**Product:** inverted bucket steam trap for 50A lines

**Who needs it and why**
- Plants with large steam-heated vessels and heat exchangers.
- The trap lets condensate and air out by itself and holds the steam back. Today's small traps flood at start-up.

**Connection and room**
- Bolts between two level pipe flanges in one line, size 50A, JIS 10K: 155 mm across, four 19 mm holes on a 120 mm circle.
- The gap in the pipe run is at most 450 mm, and everything the trap needs must fit in it.
- Overall height at most 500 mm.
- Mass at most 55 kg, for two fitters with a sling.

**Performance**
- Steam up to 10 bar and 185 °C; the whole 10 bar may stand across the trap.
- At least 2,500 kg/h of condensate at steam temperature, with 10 bar across the trap.
- Shuts within 2 s of steam filling it, from 2 to 10 bar.
- Needs no outside power and no setting by hand.

**Duty and environment**
- Runs day and night, up to two discharges a minute: about a million a year.
- Stands in plant rooms at 5 °C and above.
- Pipe scale of 1 mm and larger must not reach the valve.

**Service**
- Inspected once a year, with the shell left in the line.
- All working parts come out with no more than 300 mm of lift.
- Caught dirt can be removed without opening the main chamber.

**Safety**
- The shell holds a cold water test at 20 bar.

**Business**
- 1,000 a year.
- Factory cost at most €600 each.
- Processes and suppliers are open.

## Design

**What 2,500 kg/h at 10 bar asks of the valve**

Condensate at steam temperature flashes in the valve and chokes. I reckon with about 4.5 g/s per mm² from 10 bar, an estimate still to be tested. Then 2,500 kg/h, or 694 g/s, needs 154 mm², a 14 mm bore. I take 16 mm, which has 201 mm².

The seat's bevel is 17 mm across at its mouth, so 10 bar holds the valve shut with 227 N (π/4 × 17² × 1 N/mm²). The bucket has to overcome that, a million times a year.

**Why the bucket does not pull the main valve itself**

Even a 14 mm valve needs 154 N. A bucket that pulls this directly holds about 18 kg of steel and needs some 18 litres of steam to float. That is roughly 285 mm across and 305 mm high, and the trap grows to about 600 mm. The height limit rules it out, and a bucket flat enough to meet it would be some 345 mm across, too wide for its pot, ducts and flanges in the 450 mm gap.

A lever is the second way. With 13 N from a small bucket it needs a ratio of 12:1. In a 160 mm chamber the long arm is at most 80 mm, so the short arm is under 7 mm. To lift the valve 3.5 mm the bucket travels 42 mm and the arm turns about 30 degrees. It can be made to fit, but the valve meets its seat at a changing angle, and the short arm's pins carry the whole load at every discharge.

I choose a pilot. The bucket opens a small valve, and line pressure on a piston opens the large one. This costs more turned pieces and two close fits.

**Balancing bucket and pilot**

The pilot bore is 3.2 mm with a 3.4 mm seat: 9.1 mm² at 10 bar is 9.1 N. A 5 mm bore would be held with 20 N.

The bucket is 140 mm across and 150 mm high, in 1.5 mm stainless 304, with a ballast band inside its rim. It leaves 10 mm all round in the chamber. Bucket, band and the pieces hanging on the pilot are about 0.19 litres of steel, so under hot water they pull 0.19 × (7.9 − 0.88) × 9.81 = 13 N. Full of steam, the bucket holds about 2.1 litres and lifts 18 N, against 15 N for all the moving pieces. A 2 mm vent in its roof bleeds air.

**Making the piston move both ways**

The piston runs in a 46 mm bore. It needs a pressure drop of 227 / 1,662 = 0.137 N/mm², or 1.4 bar, to pull the main valve open. The pilot must therefore drain the room below faster than leakage fills it.

- Piston play of 0.05 mm, the least that the tolerances give, is a gap of 3.6 mm².
- The connector's 5.5 mm stem in a 6 mm guide adds 4.5 mm². Together they equal the pilot bore's 8 mm², which is too much for opening.
- A short 5.95 mm spool on the stem plugs the guide while the bucket is down and cuts the total to 4.1 mm². It has left the guide when the pilot seats, after 4 mm of lift, so the room refills quickly for closing.

Piston and bonnet are both 420 stainless. A 304 bonnet would grow about 0.05 mm more at 185 °C and double the play.

**One cover that carries the works**

A valve fixed in the body would have to be unscrewed at the bottom of a hot pot. Instead, the bonnet screws into the cover, and piston, pilot and bucket hang from it. Discharge crosses the cover and goes down into the body's outlet duct through a second loop of the cover gasket. The price is a cored cover and a wider joint. The bucket's rim hangs 260 mm below the body's joint face.

**Catching the scale inside the 450 mm gap**

A separate flanged strainer takes about 230 mm. The 220 mm left is less than the cover, which is 269 mm long. So the inlet duct runs down the pot's wall into a screen below the chamber, behind its own plug. Wire cloth with 0.25 mm openings backs onto a perforated tube.

Water then rises through a central pipe and leaves sideways under the bucket. The pipe's closed top keeps the jet off the bucket's roof.

**Shell, cost and casting**

Body and cover are grey iron. Cast steel would be tougher, but the €600 aim decides against it, and the stress in the plain wall is low: at 20 bar the 10 mm chamber wall sees 2 × 80 / 10 = 16 MPa. Eight M12 and two M10 bolts share about 60 kN at the test, some 76 MPa on average; the preload that keeps the gasket tight is still to be worked out.

The body is sand cast, parted through the ducts, with three cores. That asks for draft, even walls and blended corners. The cover's spigot, gasket face and bonnet thread are turned in one chucking, so the bucket hangs central.

**Making the works at 1,000 a year**

- Valves, piston and connector are turned from 420, hardened, and ground where they seal or slide. The seat is hardened only at its nose.
- The bonnet comes from hexagon bar; its bore is honed, and the hone runs out in the ports.
- The bucket is spun in three stages. A drawing tool is hard to repay at this volume.
- Screen and ballast band are laser cut and rolled.
- Bolts, lock nut, circlip, spring pin, split pin, drive rivets, sealing rings, drain plugs, wire cloth and the die-cut gasket are bought.

**The joint that stops the bucket**

The bucket falls 13 mm at each discharge, and a 2.5 mm pin stops it. I estimate up to 430 N, and bending at about three quarters of the fatigue limit of drawn 304 wire. Bending stress falls with the cube of the diameter, so a 2 mm pin would see nearly twice as much and exceed that limit.

**Order of assembly**

1. Screw the plugged inlet pipe into the chamber floor and fit the drain plugs.
2. With the cover upside down, screw in the bonnet with its seat. Add the piston with its valve, the connector with its pilot, then the gland.
3. Pin the finished bucket to the connector.
4. Lower the cover unit onto the gasket and bolt it down.
5. Insert the screen, close both large plugs and rivet on the nameplate.

**Check against the brief**

- Flanges: met, 155 mm with four 19 mm holes on 120 mm.
- Length: met, 399 mm of 450. Height: met, 441 mm of 500, over the top plug.
- Mass: about 45 kg by estimate; to be weighed.
- Flow: about 3,250 kg/h by the estimate above; to be tested.
- 10 bar across the trap: to be tested. Thrust on the stem raises the pull needed from 9 to about 11 N, against 13 N; I expect a stall near 12 bar.
- Shutting within 2 s: estimated below 1 s at 2 bar; to be tested.
- No power or setting: met, buoyancy and line pressure work it.
- Air: not shown. The vent's flow at start-up must be worked out, and the vent widened if it is too slow.
- A million discharges a year: to be tested. Pin and holes need a look at each inspection. Piston and bonnet must be renewed before their play reaches 0.10 mm, where the opening margin is used up. Their tolerances allow 0.08 mm when new, so a year's wear must be estimated, and the pairs matched if it exceeds 0.02 mm.
- Scale of 1 mm: met. The widest way past the screen is 0.5 mm, at its seats.
- Lift: met, 260 mm of 300, with the body left in the line. Dirt removal: met, through the screen plug.
- Water test at 20 bar: the plain wall holds by calculation, with 16 MPa against the 150 MPa tensile strength of GJL-150, a weak grey iron. Cover, dished bottom and ducts must be calculated too, also for 10 bar at 185 °C; then the whole shell is to be tested.
- €600: not costed; to be priced for 1,000 a year before release. Grey iron, the spun bucket, the bought small pieces and a seat without a gasket serve it.

One more weakness: the drain plugs leave shallow pools, about 15 mm deep in the chamber. At 5 °C and above they can't freeze.

design.py (build123d, millimetres) builds the pieces and their assembly, and ends with product, the parts list, where each made piece names the folder of its shop programs. Its other words: bodies: what moves as one, the first standing still; joins: how the copies of a body hold; joints: a tree, each at 0 in the pose drawn; holds_by: the pair that keeps a setting, or hand, or load; flexible: thin and springy; stops: copies that meet at the end of a range; followers: pushed along until they touch; order: each copy with the way it comes from, and how far; show: about six seconds of the product at work; stands: false if it is held, hung or bolted down; mounted: what a wall, door or bench holds; yearly: how many are made in a year; spec: the ratings, loads, sizes and flows of such a product; tolerances: datums, sizes and fits that matter, by piece. Part 1 of 2:

FILE: design.py
"""Pilot-operated inverted bucket steam trap, 50A flanged, drawn cold: bucket down, both valves open."""
import math

from build123d import *


UP = (Align.CENTER, Align.CENTER, Align.MIN)
DOWN = (Align.CENTER, Align.CENTER, Align.MAX)
DRAFT = 1.2
SLOPE = math.tan(math.radians(DRAFT))
ROUND, SQUARISH = 0.5523, 0.95  # fullness of a duct's section

# Threads: major diameter, pitch
M8, M10, M12 = (8, 1.25), (10, 1.5), (12, 1.75)
M27, M30, M36, M42 = (27, 1.5), (30, 1.5), (36, 1.5), (42, 1.5)
R1_2, R1_1_4, TAPER = (20.955, 25.4 / 14), (41.91, 25.4 / 11), 1 / 16  # ISO 7 pipe threads
RELIEF, EDGE = 3, 0.5  # length of a thread relief; small chamfers

# Body: pot
POT_R, WALL, BLEND = 90, 10, 8
DISH_Z, DISH_R, KNUCKLE = 60, 200, 22
FLARE_Z, FLARE = 306, 4
RIM_R, RIM_UNDER, RIM_TOP = 118, 326, 356
LOBE_R, LOBE_W = 151, 72
LAND_R, LAND_TOP = 94, 359  # raised gasket land
MOUTH_D, MOUTH_DEPTH = 163, 8  # register for the cover
PORT_X, PORT_L, PORT_W, LOOP = 106, 26, 38, 9  # outlet port and the land round it
BOLT_R, LOBE_BOLT_X, LOBE_BOLT_Y = 102, 137, 23

# Body: flat-faced pipe flanges to JIS 10K 50A, and ducts
PIPE_Z, INLET_X, OUTLET_X = 217, -189, 210
FLANGE_D, FLANGE_T, FLANGE_EDGE = 155, 20, 1
FLANGE_PCD, FLANGE_HOLE = 120, 19
HUB_R, HUB_L, HUB_CONE = 42, 8, 12
NECK_R, BORE, BELL_D, BELL_L = 30, 40, 48, 30
DUCT_X, CROOK = -94, 10  # axis of the inlet duct; radius under the neck
ELBOW_X, ELBOW_R, ELBOW_LEAN, ELBOW_DEEP, CROTCH = 104, 58, 8, 72, 16

# Body: screen housing and foot
SCREEN_Z, HOUSING_R = 35, 35
FOOT_X, STEP_X, STEP_L, HOUSING_X, HOUSING_CROWN = -124.5, -55, 8, 93, 2
PAD_X, PAD_D = 95, 48
SCREEN_BORE, SCREEN_STOP_X, CORE_D = 34.5, -52, 28
GALLERY_D, GALLERY_X, FUNNEL_L = 52, (-42, 58), 21  # room round the screen; its far end is a funnel that leads the screen into its seat
FLOOR_BOSS_D, FLOOR_Z, FLOOR_HOLE = 56, 80, 29
REAR_Y, REAR_Z, REAR_D = 94, 98, 38  # drain boss on the rear wall
DRAIN_DRILL, DRAIN_DEPTH, DRAIN_THREAD, PORT_THREAD = 18.5, 30, 20, 21  # drilled to the ISO 7 minor diameter of Rp 1/2
RIB_T, RIB_Y = 13, 76
ARROW_Z, ARROW_H = 193, 2.5
ARROW = [(-23, 0), (29, 0), (16, 12), (16, 7), (-4, 7), (-8, 12), (-32, 12)]

# Cover; its origin is the middle of the gasket face
GASKET_T = 2
COVER_Z, COVER_T = LAND_TOP + GASKET_T, 30
BOSS_R, BOSS_TOP, DOME_R, DOME_TOP = 41, 57, 56, 45
HUMP_W = 48
SPOT = 1.5  # depth of the bolt seats
HUMP = [(0, 40), (95, 27), (129, -2)]  # centre line
SPIGOT_D, SPIGOT_H, SPIGOT_IN, SPIGOT_LEAD = MOUTH_D - 0.3, 7, 146, 2
NOZZLE_D, NOZZLE_H = 74, 14  # boss for the bonnet
POCKET_D, POCKET_Z = 56, (12, 41)  # room over the seat
PLATE_X, PLATE_L, PLATE_W, PLATE_T, RIVET_Y = -77, 29, 42, 0.5, 17
RIVET_D, RIVET_L, RIVET_DEPTH, PLATE_HOLE = 2, 6, 7, 2.5

# Plugs
PLUG_AF, PLUG_HEAD = 46, 9
TOP_PLUG_L, TOP_PLUG_OUT, TOP_PLUG_TIP, TOP_PLUG_NECK = 29, 14, 2, 6.5
GAUGE_L = 12.7  # R1 1/4: hand tight at the gauge length, then a turn by spanner
COLLAR_D, COLLAR_L, SCREEN_PLUG_L = 42, 8, 18
RING_T, RING_LAND = 2, 1.7
DRAIN_L, DRAIN_OUT, DRAIN_AF, DRAIN_HEAD = 17, 4, 14, 10

# Screen and inlet pipe
SCREEN_D, SCREEN_T, SCREEN_PLAY = 34, 0.8, 1.5
SCREEN_L = PAD_X + RING_T - SCREEN_PLUG_L - SCREEN_STOP_X - SCREEN_PLAY
SCREEN_X = SCREEN_STOP_X + SCREEN_PLAY / 2  # it lies loose between its stop and the plug
MESH_T, MESH_L = 0.3, 100  # wire cloth with 0.25 openings, an eighth of the bucket's vent
PERF_D, PERF_PITCH, PERF_ROWS, PERF_ROUND = 3, 4.3, 20, 21  # holes in the tube that backs the cloth
HOOK_D, HOOK_END = 5, 7  # holes to draw the screen out by; its two seats cover them
PIPE_D, PIPE_BORE, PIPE_H, PIPE_SPIGOT = 40, 28, 72, 16
JET_D, JET_Z = 18, 42
PIPE_PLUG_AF, PIPE_PLUG_L, PIPE_THREAD = 35, 12, 15

# Valve unit
STROKE, PILOT_LIFT = 9, 4
BONNET_AF, BONNET_D, BONNET_H, BONNET_NECK = 65, 73, 60, 25
CYLINDER_D, CYLINDER_H, CYLINDER_LEAD, WINDOW_D, WINDOW_Z = 46, 53, 0.4, 15, 44
GLAND_D, GLAND_T, GLAND_SPIGOT, GLAND_BOLT_R, GLAND_HOLE = 80, 8, 3, 30, 8.5
GLAND_DRILL, GLAND_DEPTH, GLAND_THREAD, GLAND_BOLT_L = 6.8, 18, 14, 20
GLAND_SPIGOT_D = CYLINDER_D - 0.1  # at 185 C it takes up half of its play in the cylinder
SEAT_AF, SEAT_D, SEAT_HEAD, SEAT_BORE, SEAT_CONE, SEAT_NOSE = 35, 38.5, 10, 16, 0.5, 6
SEAL_CONE, SEAL_D, SEAL_W = 2, 28, 0.5  # at 100 N m the 45 degree cone under the seat's head beds into a narrow bevel in the bonnet, and seals
SEAT_PROUD = SEAL_CONE - SEAL_W - (SEAL_D - M27[0]) / 2
SEAT_L = BONNET_H + BONNET_NECK + SEAT_PROUD - CYLINDER_H
CLOSE_FIT = 0.05  # at piston and spool: together they leak less than the pilot drains of flashing condensate
PISTON_D, PISTON_H, PISTON_CORE, PISTON_BORE, PISTON_ROOF = CYLINDER_D - CLOSE_FIT, 37, 40, 30, 4
LANDS, LAND_W, LAND_START = 4, 3, 2
VALVE_HOLE, VALVE_D, VALVE_TIP_D, VALVE_FLANGE_D, VALVE_FLANGE = 20, 19.9, 14, 27, 2.5
CLIP_D, CLIP_T, CLIP_SLOT, CLIP_PLAY = 19, 1.2, 1.3, 0.2  # DIN 471 20 x 1.2
PILOT_BORE, PILOT_SEAT_D, PILOT_ANGLE = 3.2, 3.4, 30  # 10 bar across the trap holds it shut with 9 N; the flooded bucket pulls 13 N
THROAT_D, THROAT_L = 8, 6
PILOT_D, PILOT_TIP, PILOT_HEAD_D, PILOT_HEAD = 6, 1, 10, 3
STEM_D, STEM_L = 5.5, 35  # slim, since line pressure on the stem works against the bucket once the pilot vents
GUIDE_D = 6  # the gap round the stem refills the room under the piston as the trap shuts
SPOOL_D, SPOOL_L = GUIDE_D - CLOSE_FIT, PILOT_LIFT  # a land that plugs this gap while the bucket is down, and has left the guide when the pilot seats
SHOULDER_D, SHOULDER_FOOT, SHOULDER_H, PEG_D, PEG_H = 25, 21, 7, 17.9, 13
NEST_D, NEST_H = 11, PILOT_HEAD
CAP_AF, CAP_D, CAP_H, CAP_BORE, CAP_HOLE = 28, PISTON_BORE - 0.5, 17, 18, 6.5  # its corners run in the piston, its flats let the water by
CAP_DEPTH = PEG_H + 0.3  # the pilot floats under the cap, and finds its seat
CAP_PIN_D, CAP_PIN_L, CAP_PIN_Z = 4, 26, 5.5
EYE_AF, EYE_H, EYE_FLOOR, EYE_STUD, EYE_LAND = 22, 13, 3, 18, 1.2
EYE_BORE, SWING = 7, 3.6  # loose on the stem: a knock lays the bucket against the wall and bends nothing
EYE_PIN_D, EYE_PIN_L, EYE_PIN_HOLE, EYE_PIN_Z, EYE_PIN_END, STEM_EYE = 2.5, 26, 2.8, 8.5, 2, 4.5  # the pin stops the falling bucket at every discharge
STEM_END_D, STEM_END_L = GUIDE_D - 0.1, 2 * STEM_EYE  # sound cheeks beside the pin; this end passes the guide at assembly and stays below it in use
EYE_PIN_HEAD_D, EYE_PIN_HEAD, EYE_PIN_LEAD, SPLIT_PIN_D, SPLIT_PIN_L = 5, 1, 0.3, 0.8, 6
BUCKET_D, BUCKET_H, BUCKET_T, BUCKET_CORNER = 140, 150, 1.5, 8
BAND_H, BAND_ARC = 80, 358  # the open band springs into the bucket
BUCKET_HOLE, VENT_D, VENT_X = 12.2, 2, -50
NUT_AF, NUT_H = 18, 12

# Heights in the product
BONNET_Z = COVER_Z - NOZZLE_H - RING_T - BONNET_H
STOP_Z = BONNET_Z + GLAND_SPIGOT  # piston and connector lie here
VALVE_Z = STOP_Z + PISTON_H - PISTON_ROOF - VALVE_FLANGE
VALVE_H = BONNET_Z + CYLINDER_H - STROKE - VALVE_Z + (SEAT_BORE + 2 * SEAT_CONE - VALVE_TIP_D) / 2
PILOT_Z = STOP_Z + SHOULDER_H + PEG_H - NEST_H
BUCKET_Z = STOP_Z - STEM_L + STEM_EYE - EYE_PIN_Z
PILOT_TAN = math.tan(math.radians(PILOT_ANGLE))
PILOT_SHANK = VALVE_Z - PILOT_LIFT - PILOT_Z - (PILOT_D - PILOT_SEAT_D) / 2 / PILOT_TAN
PILOT_H = PILOT_SHANK + (PILOT_D - PILOT_TIP) / 2 / PILOT_TAN

COVER_BOLTS = [(p.position.X, p.position.Y) for p in PolarLocations(BOLT_R, 8, start_angle=22.5)]
LOBE_BOLTS = [(LOBE_BOLT_X, LOBE_BOLT_Y), (LOBE_BOLT_X, -LOBE_BOLT_Y)]
COVER_HOLES = [(COVER_BOLTS, 13.5, 24), (LOBE_BOLTS, 11, 20)]  # places, hole, seat
GLAND_BOLTS = [(p.position.X, p.position.Y) for p in PolarLocations(GLAND_BOLT_R, 3, start_angle=60)]
HOOK_HOLES = [(angle, z) for angle in (90, 270) for z in (HOOK_END, SCREEN_L - HOOK_END)]
RIVETS = [(PLATE_X, RIVET_Y), (PLATE_X, -RIVET_Y)]
FLANGE_FACES = [Plane((INLET_X, 0, PIPE_Z), x_dir=(0, 1, 0), z_dir=(-1, 0, 0)), Plane((OUTLET_X, 0, PIPE_Z), x_dir=(0, 1, 0), z_dir=(1, 0, 0))]
PAD_FACE = Plane((PAD_X, 0, SCREEN_Z), x_dir=(0, 1, 0), z_dir=(1, 0, 0))
DRAIN_FACES = [Plane((FOOT_X, 0, SCREEN_Z), x_dir=(0, 1, 0), z_dir=(-1, 0, 0)), Plane((0, REAR_Y, REAR_Z), x_dir=(1, 0, 0), z_dir=(0, 1, 0))]


def turned(*points):
    """A half section (r, z), revolved about z."""
    with BuildPart() as part:
        with BuildSketch(Plane.XZ):
            Polygon(*points, align=None)
        revolve(axis=Axis.Z)
    return part.part


def hex_chamfer(af, corners=None):
    """Inner radius, outer radius and depth of the 20 degree chamfer on a hexagon's end."""
    inner, outer = af / 2 - 0.5, corners / 2 if corners else 0.6 * af
    return inner, outer, (outer - inner) * math.tan(math.radians(20))


def thread_root(thread):
    """Diameter of a male thread's relief."""
    return thread[0] - 1.6 * thread[1]


def hexagon(af, height, corners=None, flat_foot=False):
    """A hexagon on z = 0, chamfered at both ends unless its foot stays flat; its corners may be turned down to a diameter."""
    inner, outer, drop = hex_chamfer(af, corners)
    foot = [(outer - EDGE, 0), (outer, EDGE)] if flat_foot else [(inner, 0), (outer, drop)]
    with BuildPart() as part:
        with BuildSketch():
            RegularPolygon(af / 2, 6, major_radius=False)
        extrude(amount=height)
        add(turned((0, 0), *foot, (outer, height - drop), (inner, height), (0, height)), mode=Mode.INTERSECT)
    return part.part


def stud(thread, length, land=0):
    """A threaded end hanging from z = 0: a centring land if wanted, the relief, and a chamfered tip."""
    r, root = thread[0] / 2, thread_root(thread) / 2
    with BuildPart() as part:
        Cylinder(r, length, align=DOWN)
        chamfer(part.edges().sort_by(Axis.Z)[0], r - root)
        add(turned((root, -land), (r, -land), (r, -land - RELIEF), (root, -land - RELIEF)), mode=Mode.SUBTRACT)
    return part.part


def drilled(d, depth):
    """A blind hole below z = 0, with the point of a 118 degree drill."""
    return turned((0, 0), (d / 2, 0), (d / 2, -depth), (0, -depth - 0.3 * d))


def duct(corners, bend, first, last, change=(0, 1)):
    """A duct along corners (x, z); its section (depth, width, fullness) goes from first to last over a share of its length."""
    with BuildPart() as part:
        with BuildLine(Plane.XZ) as spine:
            FilletPolyline(corners, radius=bend)
        path = Wire(spine.line.edges())
        for along in (k / 20 for k in range(21)):
            t = min(max((along - change[0]) / (change[1] - change[0]), 0), 1)
            deep, wide, full = (a + (b - a) * t * t * (3 - 2 * t) for a, b in zip(first, last))
            ends = [Vector(0, deep / 2), Vector(-wide / 2, 0), Vector(0, -deep / 2), Vector(wide / 2, 0), Vector(0, deep / 2)]
            with BuildSketch(Plane(path @ along, x_dir=(0, 1, 0), z_dir=path % along)):
                with BuildLine():
                    for p, q in zip(ends, ends[1:]):
                        Bezier(p, p + q * full, q + p * full, q)
                make_face()
        loft()
    return part.part


def blended(base, feature, radius):
    """Two cast shapes joined, with a fillet all along their seam."""
    with BuildPart() as part:
        add([base, feature])
        fillet(new_edges(base, feature, combined=part.part), radius)
    return part.part


def rim_outline():
    with BuildSketch() as rim:
        Rectangle(LOBE_R, LOBE_W, align=(Align.MIN, Align.CENTER))
        Circle(LOBE_R, mode=Mode.INTERSECT)
        Circle(RIM_R)
        fillet([v for v in rim.vertices() if abs(v.Y) > 1], 9)
    return rim.sketch


def land_outline():
    with BuildSketch() as land:
        Circle(LAND_R)
        Rectangle(PORT_X + PORT_L / 2 + LOOP, PORT_W + 2 * LOOP, align=(Align.MIN, Align.CENTER))
        fillet([v for v in land.vertices() if abs(v.Y) > 1], 14)
    return land.sketch


def dish(inset, r):
    """The point at radius r on the dished bottom, inset from its outside."""
    return r, DISH_Z + DISH_R - math.sqrt((DISH_R - inset) ** 2 - r**2)


def pot(flare, top):
    knee = dish(0, POT_R)
    with BuildPart() as part:
        with BuildSketch(Plane.YZ) as section:
            with BuildLine():
                RadiusArc(dish(0, WALL), knee, -DISH_R)
                Polyline(knee, (POT_R, FLARE_Z), (POT_R + flare, top), (0, top), (0, dish(0, WALL)[1]), dish(0, WALL))
            make_face()
            fillet(section.vertices().sort_by_distance(knee)[0], KNUCKLE)
            if flare:
                fillet(section.vertices().sort_by_distance((POT_R, FLARE_Z))[0], 20)
        revolve(axis=Axis.Z)
    return part.part


def chamber():
    knee, foot = dish(WALL, POT_R - WALL), dish(WALL, FLOOR_BOSS_D / 2 + 4)
    with BuildPart() as part:
        with BuildSketch(Plane.XZ) as section:
            with BuildLine():
                RadiusArc(foot, knee, WALL - DISH_R)
                Polyline(knee, (POT_R - WALL, LAND_TOP), (0, LAND_TOP), (0, FLOOR_Z + 2), (FLOOR_BOSS_D / 2, FLOOR_Z + 2), foot)
            make_face()
            fillet(section.vertices().sort_by_distance(knee)[0], KNUCKLE - WALL)
            fillet(section.vertices().sort_by_distance(foot)[0], 5)
        revolve(axis=Axis.Z)
    return part.part


def keel():
    """Inlet neck, inlet duct and screen housing, as one smooth shape."""
    bend, start, inside = NECK_R + CROOK, INLET_X + FLANGE_T, DUCT_X + 20
    with BuildPart() as part:
        with BuildSketch(Plane.XZ):
            with BuildLine():
                RadiusArc((DUCT_X - bend, PIPE_Z), (DUCT_X, PIPE_Z - bend), bend)
                Polyline((DUCT_X, PIPE_Z - bend), (DUCT_X, SCREEN_Z), (inside, SCREEN_Z), (inside, PIPE_Z), (DUCT_X - bend, PIPE_Z))
            make_face()
        extrude(amount=NECK_R, both=True)
        with BuildLine(Plane.XZ) as spine:
            FilletPolyline((start, PIPE_Z), (DUCT_X, PIPE_Z), (DUCT_X, SCREEN_Z), radius=bend)
        with BuildSketch(Plane.YZ.offset(start).shift_origin((start, 0, PIPE_Z))):
            Circle(NECK_R)
            split(bisect_by=Plane.XZ, keep=Keep.TOP)
        sweep(path=spine.line)
        with BuildSketch(Plane.YZ.offset(start).shift_origin((start, 0, PIPE_Z))):
            Circle(NECK_R)
            split(bisect_by=Plane.XZ, keep=Keep.BOTTOM)
        extrude(amount=inside - start)
        with BuildSketch(Plane.XY.offset(SCREEN_Z)) as plan:
            with BuildLine():
                corner = (HOUSING_X - HOUSING_CROWN, HOUSING_R)
                Polyline((HOUSING_X, 0), (DUCT_X, 0), (DUCT_X, NECK_R), (STEP_X, NECK_R), (STEP_X + STEP_L, HOUSING_R), corner)
                Bezier((HOUSING_X, 0), (HOUSING_X, HOUSING_R / 2), corner)
            make_face()
            fillet([v for v in plan.vertices() if v.X > inside + 1 and v.Y > 1], BLEND)
        revolve(axis=Axis(PAD_FACE.origin, (1, 0, 0)), revolution_arc=-180)
        with BuildSketch(Plane.XY.offset(SCREEN_Z)):
            add(plan.sketch_local)
            mirror(about=Plane.XZ)
            split(bisect_by=Plane.YZ.offset(inside))
        extrude(amount=100, dir=(-0.12, 0, 1))
        with BuildPart(DRAIN_FACES[0]) as foot:
            Cone(NECK_R, NECK_R - 4, DUCT_X - FOOT_X, rotation=(0, 0, 90), align=DOWN)
            fillet(foot.edges().sort_by(Axis.X)[0], BLEND)
    return part.part


def rib():
    with BuildPart() as part:
        with BuildSketch(Plane.XZ):
            with Locations((0, 1)):
                Rectangle(RIB_T + 2 * RIB_Y * SLOPE, 100, align=(Align.CENTER, Align.MIN))
        extrude(amount=RIB_Y, both=True, taper=DRAFT)
        fillet([e for e in part.edges() if abs(e.center().Y) > 1 and e.center().Z < 90], 3)
    return part.part


def pipe_flange():
    """Disc and hub below z = 0; the hub's cone blends into the neck."""
    r, hub = FLANGE_D / 2, -FLANGE_T - HUB_L
    knee, end = (NECK_R + 1, hub - HUB_CONE), hub - HUB_CONE - BLEND
    with BuildPart() as part:
        with BuildSketch(Plane.XZ) as section:
            Polygon((0, 0), (r - FLANGE_EDGE, 0), (r, -FLANGE_EDGE), (r, -FLANGE_T), (HUB_R, -FLANGE_T), (HUB_R, hub), knee, (NECK_R - 3, end), (0, end), align=None)
            fillet(section.vertices().sort_by_distance(knee)[0], 2 * BLEND)
        revolve(axis=Axis.Z)
    return part.part


def body_outside():
    top = RIM_TOP - 12
    outlet = duct([(ELBOW_X - ELBOW_LEAN, top + 7), (ELBOW_X, PIPE_Z), (OUTLET_X - FLANGE_T - 8, PIPE_Z)], ELBOW_R, (ELBOW_DEEP, 2 * NECK_R, SQUARISH), (2 * NECK_R, 2 * NECK_R, ROUND), (0.3, 0.95))
    shell = blended(pot(FLARE, top), keel(), BLEND)
    shell = blended(shell, outlet.split(Plane.XY.offset(top), Keep.BOTTOM), CROTCH)
    shell = blended(shell, rib(), 4)
    with BuildPart() as rim:
        extrude(rim_outline().moved(Location((0, 0, RIM_TOP))), amount=RIM_UNDER - RIM_TOP - 1)
        with BuildSketch(Plane.YZ) as section:  # the underside is drafted from the parting
            Polygon((0, RIM_UNDER), (LOBE_R, RIM_UNDER + LOBE_R * SLOPE), (LOBE_R, LAND_TOP), (-LOBE_R, LAND_TOP), (-LOBE_R, RIM_UNDER + LOBE_R * SLOPE), align=None)
            fillet(section.vertices().sort_by(Axis.Y)[0], 100)
        extrude(amount=2 * LOBE_R, both=True, mode=Mode.INTERSECT)
    with BuildPart() as part:
        add(blended(shell, rim.part, 2.5))
        with Locations(*FLANGE_FACES):
            add(pipe_flange())
        with Locations(PAD_FACE):
            add(turned((0, 0), (PAD_D / 2, 0), (PAD_D / 2 + 4, -4), (PAD_D / 2, -12), (0, -12)))
        with Locations(DRAIN_FACES[1]):
            add(turned((0, 0), (REAR_D / 2 - 2, 0), (REAR_D / 2, -2), (REAR_D / 2 + 1, -30), (0, -30)))
        with BuildPart():  # flow arrow
            with BuildSketch(Plane.XZ.offset(POT_R - 7)):
                with Locations((0, ARROW_Z)):
                    Polygon(*ARROW, align=None)
            extrude(amount=8 + ARROW_H, taper=3)
            Cylinder(POT_R + ARROW_H, RIM_TOP, align=UP, mode=Mode.INTERSECT)
    return part.part


def body_rooms():
    """What the three sand cores leave: chamber, inlet duct with the screen's gallery, outlet duct."""
    bell = turned((0, 0), (BELL_D / 2, 0), (BORE / 2 - 1, -BELL_L), (0, -BELL_L))
    bend = BORE / 2 + 5
    with BuildPart() as inlet:
        with BuildLine(Plane.XZ) as spine:
            FilletPolyline((INLET_X, PIPE_Z), (DUCT_X, PIPE_Z), (DUCT_X, SCREEN_Z), (DUCT_X + bend + 2, SCREEN_Z), radius=bend)
        with BuildSketch(FLANGE_FACES[0]):
            Circle(BORE / 2)
        sweep(path=spine.line)
        add(pot(0, RIM_TOP), mode=Mode.SUBTRACT)
        with Locations(FLANGE_FACES[0]):
            add(bell)
        with Locations(PAD_FACE):
            step = DUCT_X + bend - PAD_X
            add(turned((0, 0), (CORE_D / 2, 0), (CORE_D / 2, step + 8), (BORE / 2 - 0.5, step + 1), (0, step + 1)))
        far, near = GALLERY_X
        with BuildPart():  # gallery
            with BuildSketch(Plane.XY.offset(SCREEN_Z)) as section:
                Polygon((near, 0), (near, GALLERY_D / 2), (far + FUNNEL_L, GALLERY_D / 2), (far, CORE_D / 2 - 0.5), (far, 0), align=None)
                fillet(section.vertices().group_by(Axis.Y)[-1], BLEND)
            revolve(axis=Axis(PAD_FACE.origin, (1, 0, 0)))
    with BuildPart() as outlet:
        add(duct([(PORT_X, LAND_TOP + 30), (PORT_X, PIPE_Z), (OUTLET_X - 5, PIPE_Z)], ELBOW_R - 2, (PORT_L, PORT_W, 0.8), (BORE, BORE, ROUND), (0.35, 0.8)))
        with Locations(FLANGE_FACES[1]):
            add(bell)
    return chamber(), inlet.part, outlet.part

def make_body():
    with BuildPart() as part:
        add(body_outside())
        extrude(land_outline().moved(Location((0, 0, RIM_TOP))), amount=LAND_TOP - RIM_TOP)
        for room in body_rooms():
            add(room, mode=Mode.SUBTRACT)
        with Locations((0, 0, LAND_TOP)):
            Hole(MOUTH_D / 2, MOUTH_DEPTH)
            for spots, (d, _) in ((COVER_BOLTS, M12), (LOBE_BOLTS, M10)):
                with Locations(*spots):
                    Hole(d / 2, LAND_TOP - RIM_UNDER + 4)
        with Locations((0, 0, FLOOR_Z + 5)):  # seat and thread of the inlet pipe
            CounterBoreHole(M36[0] / 2, PAD_D / 2, 5, FLOOR_HOLE + 5)
        with Locations(*FLANGE_FACES), PolarLocations(FLANGE_PCD / 2, 4, start_angle=45):
            Hole(FLANGE_HOLE / 2, FLANGE_T + 1)
        with Locations(PAD_FACE):
            CounterBoreHole(SCREEN_BORE / 2, M36[0] / 2, PORT_THREAD, PAD_X - SCREEN_STOP_X)
        with Locations(*DRAIN_FACES):  # Rp 1/2
            Hole(R1_2[0] / 2, DRAIN_THREAD)
            add(drilled(DRAIN_DRILL, DRAIN_DEPTH), mode=Mode.SUBTRACT)
    return part.part


def cover_outside():
    """The cover's upper side as cast, with stock on the boss."""
    with BuildPart() as plate:
        extrude(rim_outline(), amount=COVER_T, taper=DRAFT)
        fillet(plate.edges().group_by(Axis.Z)[-1], 2)
    foot, top = COVER_T - 10, BOSS_TOP + 8
    with BuildPart() as boss:
        with BuildSketch(Plane.YZ) as section:
            with BuildLine():
                Polyline((DOME_R + 4, foot), (0, foot), (0, top), (BOSS_R - 1, top), (BOSS_R, DOME_TOP))
                RadiusArc((BOSS_R, DOME_TOP), (DOME_R + 4, foot), 40)
            make_face()
            fillet(section.vertices().sort_by_distance((BOSS_R, DOME_TOP))[0], 6)
        revolve(axis=Axis.Z)
    hump = duct(HUMP, 48, (44, HUMP_W, 0.62), (44, HUMP_W, 0.62)).split(Plane.XY.offset(foot))
    return blended(plate.part, blended(boss.part, hump, 4), 4)


def cover_room():
    with BuildPart() as part:
        with Locations((0, 0, POCKET_Z[0])):
            Cylinder(POCKET_D / 2, POCKET_Z[1] - POCKET_Z[0], align=UP)
        fillet(part.edges().filter_by(GeomType.CIRCLE), 5)
        add(duct([(10, 27), (PORT_X, 23), (PORT_X, -15)], 22, (24, 32, 0.7), (PORT_L, PORT_W, 0.8), (0.4, 0.85)))
    return part.part


def cover_recess():
    """The cast trough between the bonnet's boss and the spigot."""
    with BuildPart() as part:
        with BuildSketch(Plane.XZ) as section:
            Polygon((NOZZLE_D / 2, -25), (SPIGOT_IN / 2, -25), (SPIGOT_IN / 2 - 1.5, 0), (NOZZLE_D / 2 + 1.5, 0), align=None)
            fillet(section.vertices().group_by(Axis.Y)[-1], 4)
        revolve(axis=Axis.Z)
    return part.part


def make_cover():
    with BuildPart() as part:
        add(cover_outside())
        split(bisect_by=Plane.XY.offset(BOSS_TOP), keep=Keep.BOTTOM)
        add(turned((0, 0), (SPIGOT_D / 2, 0), (SPIGOT_D / 2, SPIGOT_LEAD - SPIGOT_H), (SPIGOT_D / 2 - SPIGOT_LEAD, -SPIGOT_H), (DOME_R, -SPIGOT_H), (DOME_R, -NOZZLE_H), (0, -NOZZLE_H)))
        add(cover_recess(), mode=Mode.SUBTRACT)
        add(cover_room(), mode=Mode.SUBTRACT)
        middle = sum(POCKET_Z) / 2
        with Locations((0, 0, middle)):
            Cylinder(M42[0] / 2, middle + NOZZLE_H, align=DOWN, mode=Mode.SUBTRACT)
            Cylinder(R1_1_4[0] / 2, BOSS_TOP, align=UP, mode=Mode.SUBTRACT)  # Rp 1 1/4
        for spots, hole, seat in COVER_HOLES:
            with Locations((0, 0, COVER_T + 4)), Locations(*spots):
                CounterBoreHole(hole / 2, seat / 2, SPOT + 4, COVER_T + 5)
        with Locations((0, 0, COVER_T)), Locations(*RIVETS):
            add(drilled(RIVET_D, RIVET_DEPTH), mode=Mode.SUBTRACT)
    return part.part


def make_cover_gasket():
    with BuildPart() as part:  # drawn as cut; the bolts squeeze it by about a fifth
        with BuildSketch():
            add(land_outline())
            Circle(MOUTH_D / 2 + 0.25, mode=Mode.SUBTRACT)
            with Locations((PORT_X, 0)):
                RectangleRounded(PORT_L + 1, PORT_W + 1, 8, mode=Mode.SUBTRACT)
        extrude(amount=GASKET_T)
    return part.part


def make_nameplate():
    with BuildPart() as part:
        with BuildSketch():
            RectangleRounded(PLATE_L, PLATE_W, 1)
            with GridLocations(0, 2 * RIVET_Y, 1, 2):
                Circle(PLATE_HOLE / 2, mode=Mode.SUBTRACT)
        extrude(amount=PLATE_T)
    return part.part


def plug_crests():
    """Radius and distance from the tip along the top plug's thread: 1:16 to the gauge plane, truncated crests beyond."""
    r = R1_1_4[0] / 2
    small = r - (GAUGE_L - TOP_PLUG_TIP) * TAPER / 2
    return [(small - TOP_PLUG_TIP, 0), (small, TOP_PLUG_TIP), (r, GAUGE_L), (r, TOP_PLUG_L)]


def make_top_plug():
    with BuildPart() as part:
        add(hexagon(PLUG_AF, PLUG_HEAD))
        with Locations((0, 0, -TOP_PLUG_L)):
            add(turned((0, 0), *plug_crests(), (0, TOP_PLUG_L)))
    return part.part


def make_screen_plug():
    with BuildPart() as part:
        Cylinder(COLLAR_D / 2, COLLAR_L, align=UP)
        with Locations((0, 0, COLLAR_L)):
            add(hexagon(PLUG_AF, PLUG_HEAD))
        add(stud(M36, SCREEN_PLUG_L, RING_LAND))
    return part.part


def perforations():
    """Angle from the seam and height of each hole in the screen, in staggered rows."""
    first, step = (SCREEN_L - (PERF_ROWS - 1) * PERF_PITCH) / 2, 360 / PERF_ROUND
    return [((k + 0.75 + row % 2 / 2) * step, first + row * PERF_PITCH) for row in range(PERF_ROWS) for k in range(PERF_ROUND - 1)]


def make_screen():
    with BuildPart() as part:
        Cylinder(SCREEN_D / 2, SCREEN_L, align=UP)
        Cylinder(SCREEN_D / 2 - SCREEN_T, SCREEN_L, align=UP, mode=Mode.SUBTRACT)
        for d, spots in ((PERF_D, perforations()), (HOOK_D, HOOK_HOLES)):
            with Locations(*[Rot(0, 0, angle) * Pos(SCREEN_D / 2, 0, z) * Rot(0, 90, 0) for angle, z in spots]):
                Hole(d / 2, 2 * SCREEN_T)
    return part.part


def make_screen_mesh():
    with BuildPart() as part:  # woven cloth, drawn as a plain sleeve
        Cylinder(SCREEN_D / 2 - SCREEN_T, MESH_L)
        Hole(SCREEN_D / 2 - SCREEN_T - MESH_T)
    return part.part


def make_inlet_pipe():
    with BuildPart() as part:
        Cylinder(PIPE_D / 2, PIPE_H, align=UP)
        add(stud(M36, PIPE_SPIGOT))
        with Locations((0, 0, PIPE_H)):
            CounterBoreHole(PIPE_BORE / 2, M30[0] / 2, PIPE_THREAD, PIPE_H + PIPE_SPIGOT)
        for plane in (Plane.XZ, Plane.YZ):
            with Locations((0, 0, JET_Z)), Locations(plane):
                Cylinder(JET_D / 2, 2 * PIPE_D, mode=Mode.SUBTRACT)
    return part.part


def make_pipe_plug():
    with BuildPart() as part:
        add(hexagon(PIPE_PLUG_AF, PLUG_HEAD))
        add(stud(M30, PIPE_PLUG_L))
    return part.part


def make_bonnet():
    with BuildPart() as part:
        add(hexagon(BONNET_AF, BONNET_H, BONNET_D, flat_foot=True))
        with Locations(Location((0, 0, BONNET_H), (180, 0, 0))):
            add(stud(M42, BONNET_NECK, RING_LAND))
        with Locations((0, 0, BONNET_H + BONNET_NECK)):
            Hole(M27[0] / 2)
            add(turned((0, 0), (SEAL_D / 2 + SEAL_W, 0), (SEAL_D / 2, -SEAL_W), (SEAL_D / 2, -SEAL_CONE), (0, -SEAL_CONE)), mode=Mode.SUBTRACT)
        add(turned((0, 0), (CYLINDER_D / 2 + CYLINDER_LEAD, 0), (CYLINDER_D / 2, CYLINDER_LEAD), (CYLINDER_D / 2, CYLINDER_H), (0, CYLINDER_H)), mode=Mode.SUBTRACT)
        with Locations((0, 0, WINDOW_Z)), PolarLocations(0, 3, start_angle=30, angular_range=180):
            Cylinder(WINDOW_D / 2, BONNET_D, rotation=(0, 90, 0), mode=Mode.SUBTRACT)
        with Locations(*GLAND_BOLTS), Locations(Rot(180, 0, 0)):
            Hole(M8[0] / 2, GLAND_THREAD)
            add(drilled(GLAND_DRILL, GLAND_DEPTH), mode=Mode.SUBTRACT)
    return part.part


def make_valve_seat():
    r = SEAT_BORE / 2
    with BuildPart() as part:
        add(hexagon(SEAT_AF, SEAT_HEAD, SEAT_D))
        Cylinder(thread_root(M27) / 2, SEAT_L, align=DOWN)
        add(stud(M27, SEAT_L - SEAT_NOSE, SEAL_CONE))
        Cone(M27[0] / 2, M27[0] / 2 + SEAL_CONE, SEAL_CONE, align=DOWN)
        add(turned((0, -SEAT_L), (r + SEAT_CONE, -SEAT_L), (r, SEAT_CONE - SEAT_L), (r, SEAT_HEAD), (0, SEAT_HEAD)), mode=Mode.SUBTRACT)
    return part.part


def make_piston():
    with BuildPart() as part:
        Cylinder(PISTON_CORE / 2, PISTON_H, align=UP)
        chamfer(part.edges().sort_by(Axis.Z)[-1], PISTON_ROOF)
        with Locations(*[(0, 0, LAND_START + 2 * k * LAND_W) for k in range(LANDS)]):  # labyrinth
            Cylinder(PISTON_D / 2, LAND_W, align=UP)
        with Locations(Rot(180, 0, 0)):
            CounterBoreHole(VALVE_HOLE / 2, PISTON_BORE / 2, PISTON_H - PISTON_ROOF, PISTON_H)
        chamfer(part.edges().filter_by(GeomType.CIRCLE).group_by(SortBy.RADIUS)[0].sort_by(Axis.Z)[0], EDGE)  # clears the corner at the valve's flange
    return part.part


def make_main_valve():
    r, groove = VALVE_D / 2, VALVE_FLANGE + PISTON_ROOF + CLIP_PLAY
    with BuildPart() as part:
        Cylinder(r, VALVE_H, align=UP)
        chamfer(part.edges().sort_by(Axis.Z)[-1], r - VALVE_TIP_D / 2)
        Cylinder(VALVE_FLANGE_D / 2, VALVE_FLANGE, align=UP)
        add(turned((CLIP_D / 2, groove), (r, groove), (r, groove + CLIP_SLOT), (CLIP_D / 2, groove + CLIP_SLOT)), mode=Mode.SUBTRACT)
        add(turned((0, 0), (PILOT_SEAT_D / 2, 0), (PILOT_BORE / 2, (PILOT_SEAT_D - PILOT_BORE) / 2 / PILOT_TAN), (PILOT_BORE / 2, VALVE_H), (0, VALVE_H)), mode=Mode.SUBTRACT)
        with Locations((0, 0, VALVE_H)):
            add(drilled(THROAT_D, THROAT_L), mode=Mode.SUBTRACT)
    return part.part


def make_pilot_valve():
    with BuildPart() as part:
        add(turned((0, 0), (PILOT_D / 2, 0), (PILOT_D / 2, PILOT_SHANK), (PILOT_TIP / 2, PILOT_H), (0, PILOT_H)))
        Cylinder(PILOT_HEAD_D / 2, PILOT_HEAD, align=UP)
    return part.part


def make_connector():
    with BuildPart() as part:
        Cylinder(SHOULDER_D / 2, SHOULDER_H, align=UP)
        chamfer(part.edges().sort_by(Axis.Z)[0], (SHOULDER_D - SHOULDER_FOOT) / 2)
        Cylinder(PEG_D / 2, SHOULDER_H + PEG_H, align=UP)
        Cylinder(STEM_D / 2, STEM_L, align=DOWN)
        with Locations((0, 0, -STEM_L)):
            add(turned((0, 0), (STEM_END_D / 2, 0), (STEM_END_D / 2, STEM_END_L), (STEM_D / 2, STEM_END_L + EDGE), (0, STEM_END_L + EDGE)))
        ends = part.edges().sort_by(Axis.Z)
        chamfer([ends[0], ends[-1]], EDGE)
        add(turned((0, 0), (SPOOL_D / 2, 0), (SPOOL_D / 2, EDGE - SPOOL_L), (STEM_D / 2, -SPOOL_L), (0, -SPOOL_L)))  # spool; its taper leads it into the guide
        with Locations((0, 0, SHOULDER_H + PEG_H)):
            Hole(NEST_D / 2, NEST_H)
        for z, d in ((SHOULDER_H + CAP_PIN_Z, CAP_PIN_D), (STEM_EYE - STEM_L, EYE_PIN_HOLE)):
            with Locations((0, 0, z)):
                Cylinder(d / 2, SHOULDER_D, rotation=(90, 0, 0), mode=Mode.SUBTRACT)
    return part.part


def make_connector_cap():
    with BuildPart() as part:
        add(hexagon(CAP_AF, CAP_H, CAP_D))
        with Locations(Rot(180, 0, 0)):
            CounterBoreHole(CAP_HOLE / 2, CAP_BORE / 2, CAP_DEPTH, CAP_H)
        with Locations((0, 0, CAP_PIN_Z)):
            Cylinder(CAP_PIN_D / 2, CAP_D, rotation=(90, 0, 0), mode=Mode.SUBTRACT)
    return part.part


def make_gland():
    with BuildPart() as part:
        Cylinder(GLAND_D / 2, GLAND_T, align=UP)
        Cylinder(GLAND_SPIGOT_D / 2, GLAND_T + GLAND_SPIGOT, align=UP)
        chamfer(part.edges().sort_by(Axis.Z)[-1], EDGE)
        with Locations((0, 0, GLAND_T + GLAND_SPIGOT)):
            CounterSinkHole(GUIDE_D / 2, GUIDE_D / 2 + EDGE, counter_sink_angle=90)
        with Locations(*GLAND_BOLTS):
            Hole(GLAND_HOLE / 2)
    return part.part


def make_eye_bolt():
    with BuildPart() as part:
        add(hexagon(EYE_AF, EYE_H))
        add(stud(M12, EYE_STUD, EYE_LAND))
        with Locations((0, 0, EYE_H)):
            Hole(EYE_BORE / 2, EYE_H - EYE_FLOOR)
        with Locations((0, 0, EYE_PIN_Z)):
            Cylinder(EYE_PIN_HOLE / 2, 2 * EYE_AF, rotation=(90, 0, 0), mode=Mode.SUBTRACT)
    return part.part


def make_bucket():
    with BuildPart() as part:
        Cylinder(BUCKET_D / 2, BUCKET_H, align=DOWN)
        fillet(part.edges().sort_by(Axis.Z)[-1], BUCKET_CORNER)
        offset(amount=-BUCKET_T, openings=part.faces().sort_by(Axis.Z)[0])
        Hole(BUCKET_HOLE / 2, 2 * BUCKET_T)
        with Locations((VENT_X, 0)):
            Hole(VENT_D / 2, 2 * BUCKET_T)
    return part.part


def make_ballast_band():
    with BuildPart() as part:
        with BuildSketch(Plane.XZ), Locations((BUCKET_D / 2 - BUCKET_T, 0)):
            Rectangle(BUCKET_T, BAND_H, align=(Align.MAX, Align.MIN))
        revolve(axis=-Axis.Z, revolution_arc=BAND_ARC)
    return part.part


def make_bolt(d, length, af, head):
    with BuildPart() as part:
        add(hexagon(af, head))
        Cylinder(d / 2, length, align=DOWN)
        chamfer(part.edges().sort_by(Axis.Z)[0], 0.6)
    return part.part


def make_gland_bolt():
    with BuildPart() as part:  # DIN 6921; the teeth under its flange are left off
        add(make_bolt(M8[0], GLAND_BOLT_L, 13, 8.1))
        add(turned((0, 0), (9, 0), (9, 1.2), (6, 2.5), (0, 2.5)))
    return part.part


def make_lock_nut():
    with BuildPart() as part:
        add(hexagon(NUT_AF, NUT_H))
        Hole(M12[0] / 2)
    return part.part


def make_drain_plug():
    with BuildPart() as part:
        Box(DRAIN_AF, DRAIN_AF, DRAIN_HEAD, align=UP)
        chamfer(part.edges().group_by(Axis.Z)[-1], 1)
        Cylinder(R1_2[0] / 2, DRAIN_L, align=DOWN)  # R1/2, drawn without its taper
        chamfer(part.edges().sort_by(Axis.Z)[0], 1.2)
    return part.part


def make_ring(bore, outside):
    with BuildPart() as part:
        Cylinder(outside / 2, RING_T, align=UP)
        Hole(bore / 2 + 0.15)
    return part.part


def make_circlip():
    inner, lug, gap = CLIP_D / 2, 4, 4
    with BuildPart() as part:
        with BuildSketch():
            with Locations((0, 0.5)):
                Circle(inner + 2.1)
            Rectangle(gap + 2 * lug, inner + lug, align=(Align.CENTER, Align.MAX))
            Circle(inner + lug, mode=Mode.INTERSECT)
            Circle(inner, mode=Mode.SUBTRACT)
            Rectangle(gap, 2 * inner, align=(Align.CENTER, Align.MAX), mode=Mode.SUBTRACT)
            with Locations((0, -inner - 1.3)), GridLocations(gap + lug, 0, 2, 1):
                Circle(1, mode=Mode.SUBTRACT)
        extrude(amount=CLIP_T)
    return part.part


def make_cap_pin():
    with BuildPart() as part:
        Cylinder(CAP_PIN_D / 2, CAP_PIN_L)
        chamfer(part.edges().filter_by(GeomType.CIRCLE), 0.4)
        Hole(CAP_PIN_D / 2 - 0.8)
        Box(0.5, CAP_PIN_D, CAP_PIN_L, align=(Align.CENTER, Align.MAX, Align.CENTER), mode=Mode.SUBTRACT)
    return part.part


def make_eye_pin():
    with BuildPart() as part:
        Cylinder(EYE_PIN_D / 2, EYE_PIN_L, align=DOWN)
        chamfer(part.edges().sort_by(Axis.Z)[0], EYE_PIN_LEAD)
        Cylinder(EYE_PIN_HEAD_D / 2, EYE_PIN_HEAD, align=UP)
        with Locations((0, 0, EYE_PIN_END - EYE_PIN_L)):
            Cylinder(SPLIT_PIN_D / 2, 2 * EYE_PIN_D, rotation=(90, 0, 0), mode=Mode.SUBTRACT)
    return part.part


def make_split_pin():
    wire = 0.9 * SPLIT_PIN_D
    with BuildPart() as part:
        Cylinder(wire / 2, EYE_PIN_D + 0.7, align=DOWN)
        with Locations((0, 0, 0.9 * wire)):
            Cylinder(wire, wire, rotation=(90, 0, 0))
            Cylinder(wire / 2, wire, rotation=(90, 0, 0), mode=Mode.SUBTRACT)
        with Locations((0, 0, -EYE_PIN_D - 0.4)), Locations(Rot(0, 60, 0), Rot(0, -60, 0)):  # legs bent apart
            Box(wire / 2, 0.9 * wire, SPLIT_PIN_L - EYE_PIN_D, align=DOWN)
    return part.part


def make_rivet():
    with BuildPart() as part:
        with BuildSketch(Plane.XZ):
            with BuildLine():
                TangentArc((0, 1.2), (1.75, 0), tangent=(1, 0))
                Polyline((1.75, 0), (RIVET_D / 2, 0), (RIVET_D / 2, 0.6 - RIVET_L), (0.75, -RIVET_L), (0, -RIVET_L), (0, 1.2))
            make_face()
        revolve(axis=Axis.Z)
    return part.part

if __name__ == "__main__":
    cover_bolt, lobe_bolt, gland_bolt = make_bolt(12, 55, 18, 7.5), make_bolt(10, 50, 16, 6.4), make_gland_bolt()
    drain_plug, rivet = make_drain_plug(), make_rivet()
    cover_top = COVER_Z + COVER_T
    assembly = Compound(children=[
        Location() * make_body(),  # Body-1
        Location((0, 0, LAND_TOP)) * make_cover_gasket(),  # Cover gasket-1
        Location((0, 0, COVER_Z)) * make_cover(),  # Cover-1
        *[Location((x, y, cover_top - SPOT), 45) * cover_bolt for x, y in COVER_BOLTS],  # Cover bolt
        *[Location((x, y, cover_top - SPOT), 45) * lobe_bolt for x, y in LOBE_BOLTS],  # Lobe bolt
        Location((0, 0, COVER_Z + BOSS_TOP + TOP_PLUG_OUT), 36) * make_top_plug(),  # Top plug-1
        Location((PLATE_X, 0, cover_top)) * make_nameplate(),  # Nameplate-1
        *[Location((x, y, cover_top + PLATE_T)) * rivet for x, y in RIVETS],  # Drive rivet
        *[Location(face) * Location((0, 0, DRAIN_OUT), 45) * drain_plug for face in DRAIN_FACES],  # Drain plug
        Location((SCREEN_X, 0, SCREEN_Z), (0, 90, 0)) * make_screen(),  # Screen-1
        Location((SCREEN_X + SCREEN_L / 2, 0, SCREEN_Z), (0, 90, 0)) * make_screen_mesh(),  # Screen mesh-1
        Location(PAD_FACE) * make_ring(M36[0], COLLAR_D),  # Plug ring-1
        Location(PAD_FACE) * Location((0, 0, RING_T), 20) * make_screen_plug(),  # Screen plug-1
        Location((0, 0, FLOOR_Z)) * make_inlet_pipe(),  # Inlet pipe-1
        Location((0, 0, FLOOR_Z + PIPE_H)) * make_pipe_plug(),  # Pipe plug-1
        Location((0, 0, BONNET_Z + BONNET_H)) * make_ring(M42[0], 49),  # Bonnet gasket-1
        Location((0, 0, BONNET_Z)) * make_bonnet(),  # Bonnet-1
        Location((0, 0, BONNET_Z + CYLINDER_H + SEAT_L)) * make_valve_seat(),  # Valve seat-1
        Location((0, 0, BONNET_Z - GLAND_T)) * make_gland(),  # Gland-1
        *[Location((x, y, BONNET_Z - GLAND_T), (180, 0, 0)) * gland_bolt for x, y in GLAND_BOLTS],  # Gland bolt
        Location((0, 0, STOP_Z)) * make_piston(),  # Piston-1
        Location((0, 0, VALVE_Z)) * make_main_valve(),  # Main valve-1
        Location((0, 0, STOP_Z + PISTON_H + CLIP_PLAY)) * make_circlip(),  # Circlip-1
        Location((0, 0, PILOT_Z)) * make_pilot_valve(),  # Pilot valve-1
        Location((0, 0, STOP_Z)) * make_connector(),  # Connector-1
        Location((0, 0, STOP_Z + SHOULDER_H)) * make_connector_cap(),  # Connector cap-1
        Location((0, 0, STOP_Z + SHOULDER_H + CAP_PIN_Z), (90, 0, 0)) * make_cap_pin(),  # Cap pin-1
        Location((0, 0, BUCKET_Z)) * make_eye_bolt(),  # Eye bolt-1
        Location((0, -EYE_AF / 2, BUCKET_Z + EYE_PIN_Z), (90, 0, 0)) * make_eye_pin(),  # Eye pin-1
        Location((0, EYE_PIN_L - EYE_PIN_END - EYE_AF / 2, BUCKET_Z + EYE_PIN_Z + EYE_PIN_D / 2)) * make_split_pin(),  # Split pin-1
        Location((0, 0, BUCKET_Z)) * make_bucket(),  # Bucket-1
        Location((0, 0, BUCKET_Z - BUCKET_H)) * make_ballast_band(),  # Ballast band-1
        Location((0, 0, BUCKET_Z - BUCKET_T - NUT_H)) * make_lock_nut(),  # Lock nut-1
    ])


def thread(size, male, start, end, **more):
    """A thread on the piece's z axis, or between two points."""
    start, end = ([0, 0, p] if isinstance(p, (int, float)) else list(p) for p in (start, end))
    return {"male": male, "d": size[0], "pitch": size[1], "from": start, "to": end, **more}


def made(name, material, finish, *threads):
    return {name: {"folder": name.lower().replace(" ", "_"), "material": material, "finish": finish, "threads": list(threads)}}


def put(*copies, way=(0, 0, 1), travel=60):
    return {"put": list(copies), "from": list(way), "travel": travel}


def copies(name, count):
    return [f"{name}-{k + 1}" for k in range(count)]


SILVER, STAINLESS, BELOW = "aluminium paint", "stainless steel", (0, 0, -1)
product = {
    "name": "Inverted bucket steam trap",
    "yearly": 1000,
    "pieces": {
        **made("Body", "cast iron", SILVER, thread(M36, False, FLOOR_Z, SCREEN_Z + GALLERY_D / 2), thread(M36, False, PAD_FACE.origin, PAD_FACE.offset(-PORT_THREAD).origin)),
        **made("Cover", "cast iron", SILVER, thread(M42, False, -NOZZLE_H, POCKET_Z[0]), thread(R1_1_4, False, BOSS_TOP, POCKET_Z[1])),
        **made("Nameplate", "aluminium 5052-H32", "dark grey paint"),
        **made("Top plug", "steel C45", "zinc steel", thread(R1_1_4, True, -TOP_PLUG_L, -TOP_PLUG_NECK, taper="1:16")),  # all taper plugs go in with thread sealant
        **made("Screen plug", "steel C45", "zinc steel", thread(M36, True, -SCREEN_PLUG_L, -RING_LAND - RELIEF)),
        **made("Screen", "stainless steel 304", STAINLESS),
        **made("Inlet pipe", "stainless steel 304", STAINLESS, thread(M36, True, -PIPE_SPIGOT, -RELIEF), thread(M30, False, PIPE_H, PIPE_H - PIPE_THREAD)),
        **made("Pipe plug", "stainless steel 303", STAINLESS, thread(M30, True, -PIPE_PLUG_L, -RELIEF)),
        **made("Bonnet", "stainless steel 420", STAINLESS, thread(M42, True, BONNET_H + BONNET_NECK, BONNET_H + RING_LAND + RELIEF), thread(M27, False, BONNET_H + BONNET_NECK - SEAL_CONE, CYLINDER_H)),  # grows with heat as the hardened piston does
        **made("Valve seat", "stainless steel 420", STAINLESS, thread(M27, True, SEAT_NOSE - SEAT_L, -SEAL_CONE - RELIEF)),
        **made("Gland", "stainless steel 303", STAINLESS),
        **made("Piston", "stainless steel 420", STAINLESS),
        **made("Main valve", "stainless steel 420", STAINLESS),
        **made("Pilot valve", "stainless steel 420", STAINLESS),
        **made("Connector", "stainless steel 420", STAINLESS),
        **made("Connector cap", "stainless steel 303", STAINLESS),
        **made("Eye bolt", "stainless steel 303", STAINLESS, thread(M12, True, -EYE_STUD, -EYE_LAND - RELIEF)),
        **made("Bucket", "stainless steel 304", STAINLESS),
        **made("Ballast band", "stainless steel 304", STAINLESS),
        **made("Eye pin", "stainless steel 304", STAINLESS),  # cold-drawn wire
        "Cover gasket": {"bought": "flat gasket, 2 mm expanded graphite on a tanged 316 core, for steam to 450 C, die-cut to size", "material": "graphite", "finish": "black graphite", "grams": 25},
        "Screen mesh": {"bought": "woven wire mesh ISO 9044, 0.25 aperture x 0.16 wire (60 mesh), 304, cut to size", "material": STAINLESS, "finish": STAINLESS, "grams": 9},
        "Cover bolt": {"bought": "ISO4017 M12x55", "finish": "zinc steel"},
        "Lobe bolt": {"bought": "ISO4017 M10x50", "finish": "zinc steel"},
        "Gland bolt": {"bought": "serrated hex flange bolt M8 x 20, A2-70, DIN 6921", "material": STAINLESS, "finish": STAINLESS, "threads": [thread(M8, True, -2.5, -GLAND_BOLT_L)]},
        "Lock nut": {"bought": "all-metal lock nut ISO 7042 M12, A2", "material": STAINLESS, "finish": STAINLESS, "threads": [thread(M12, False, 0, NUT_H)]},
        "Drain plug": {"bought": "square-head pipe plug R1/2", "material": "mild steel", "finish": "zinc steel", "threads": [thread(R1_2, True, 0, -DRAIN_L, taper="1:16")]},
        "Plug ring": {"bought": "flat sealing ring DIN 7603 36 x 42 x 2, soft iron", "material": "mild steel", "finish": "zinc steel"},
        "Bonnet gasket": {"bought": "flat sealing ring DIN 7603 42 x 49 x 2, copper, for M42", "material": "copper, annealed", "finish": "copper"},
        "Circlip": {"bought": "shaft circlip DIN 471 20 x 1.2, groove 19 x 1.3, stainless", "material": "stainless spring steel", "finish": STAINLESS},
        "Cap pin": {"bought": "slotted spring pin ISO 8752 4 x 26, stainless", "material": "stainless spring steel", "finish": STAINLESS},
        "Split pin": {"bought": "opened split pin ISO1234 0.8 x 6, in 2.5 mm pin, A2", "material": STAINLESS, "finish": STAINLESS, "flexible": True},
        "Drive rivet": {"bought": "grooved pin 2 x 6, round head, steel, ISO 8746", "material": "mild steel", "finish": "zinc steel"},
    },
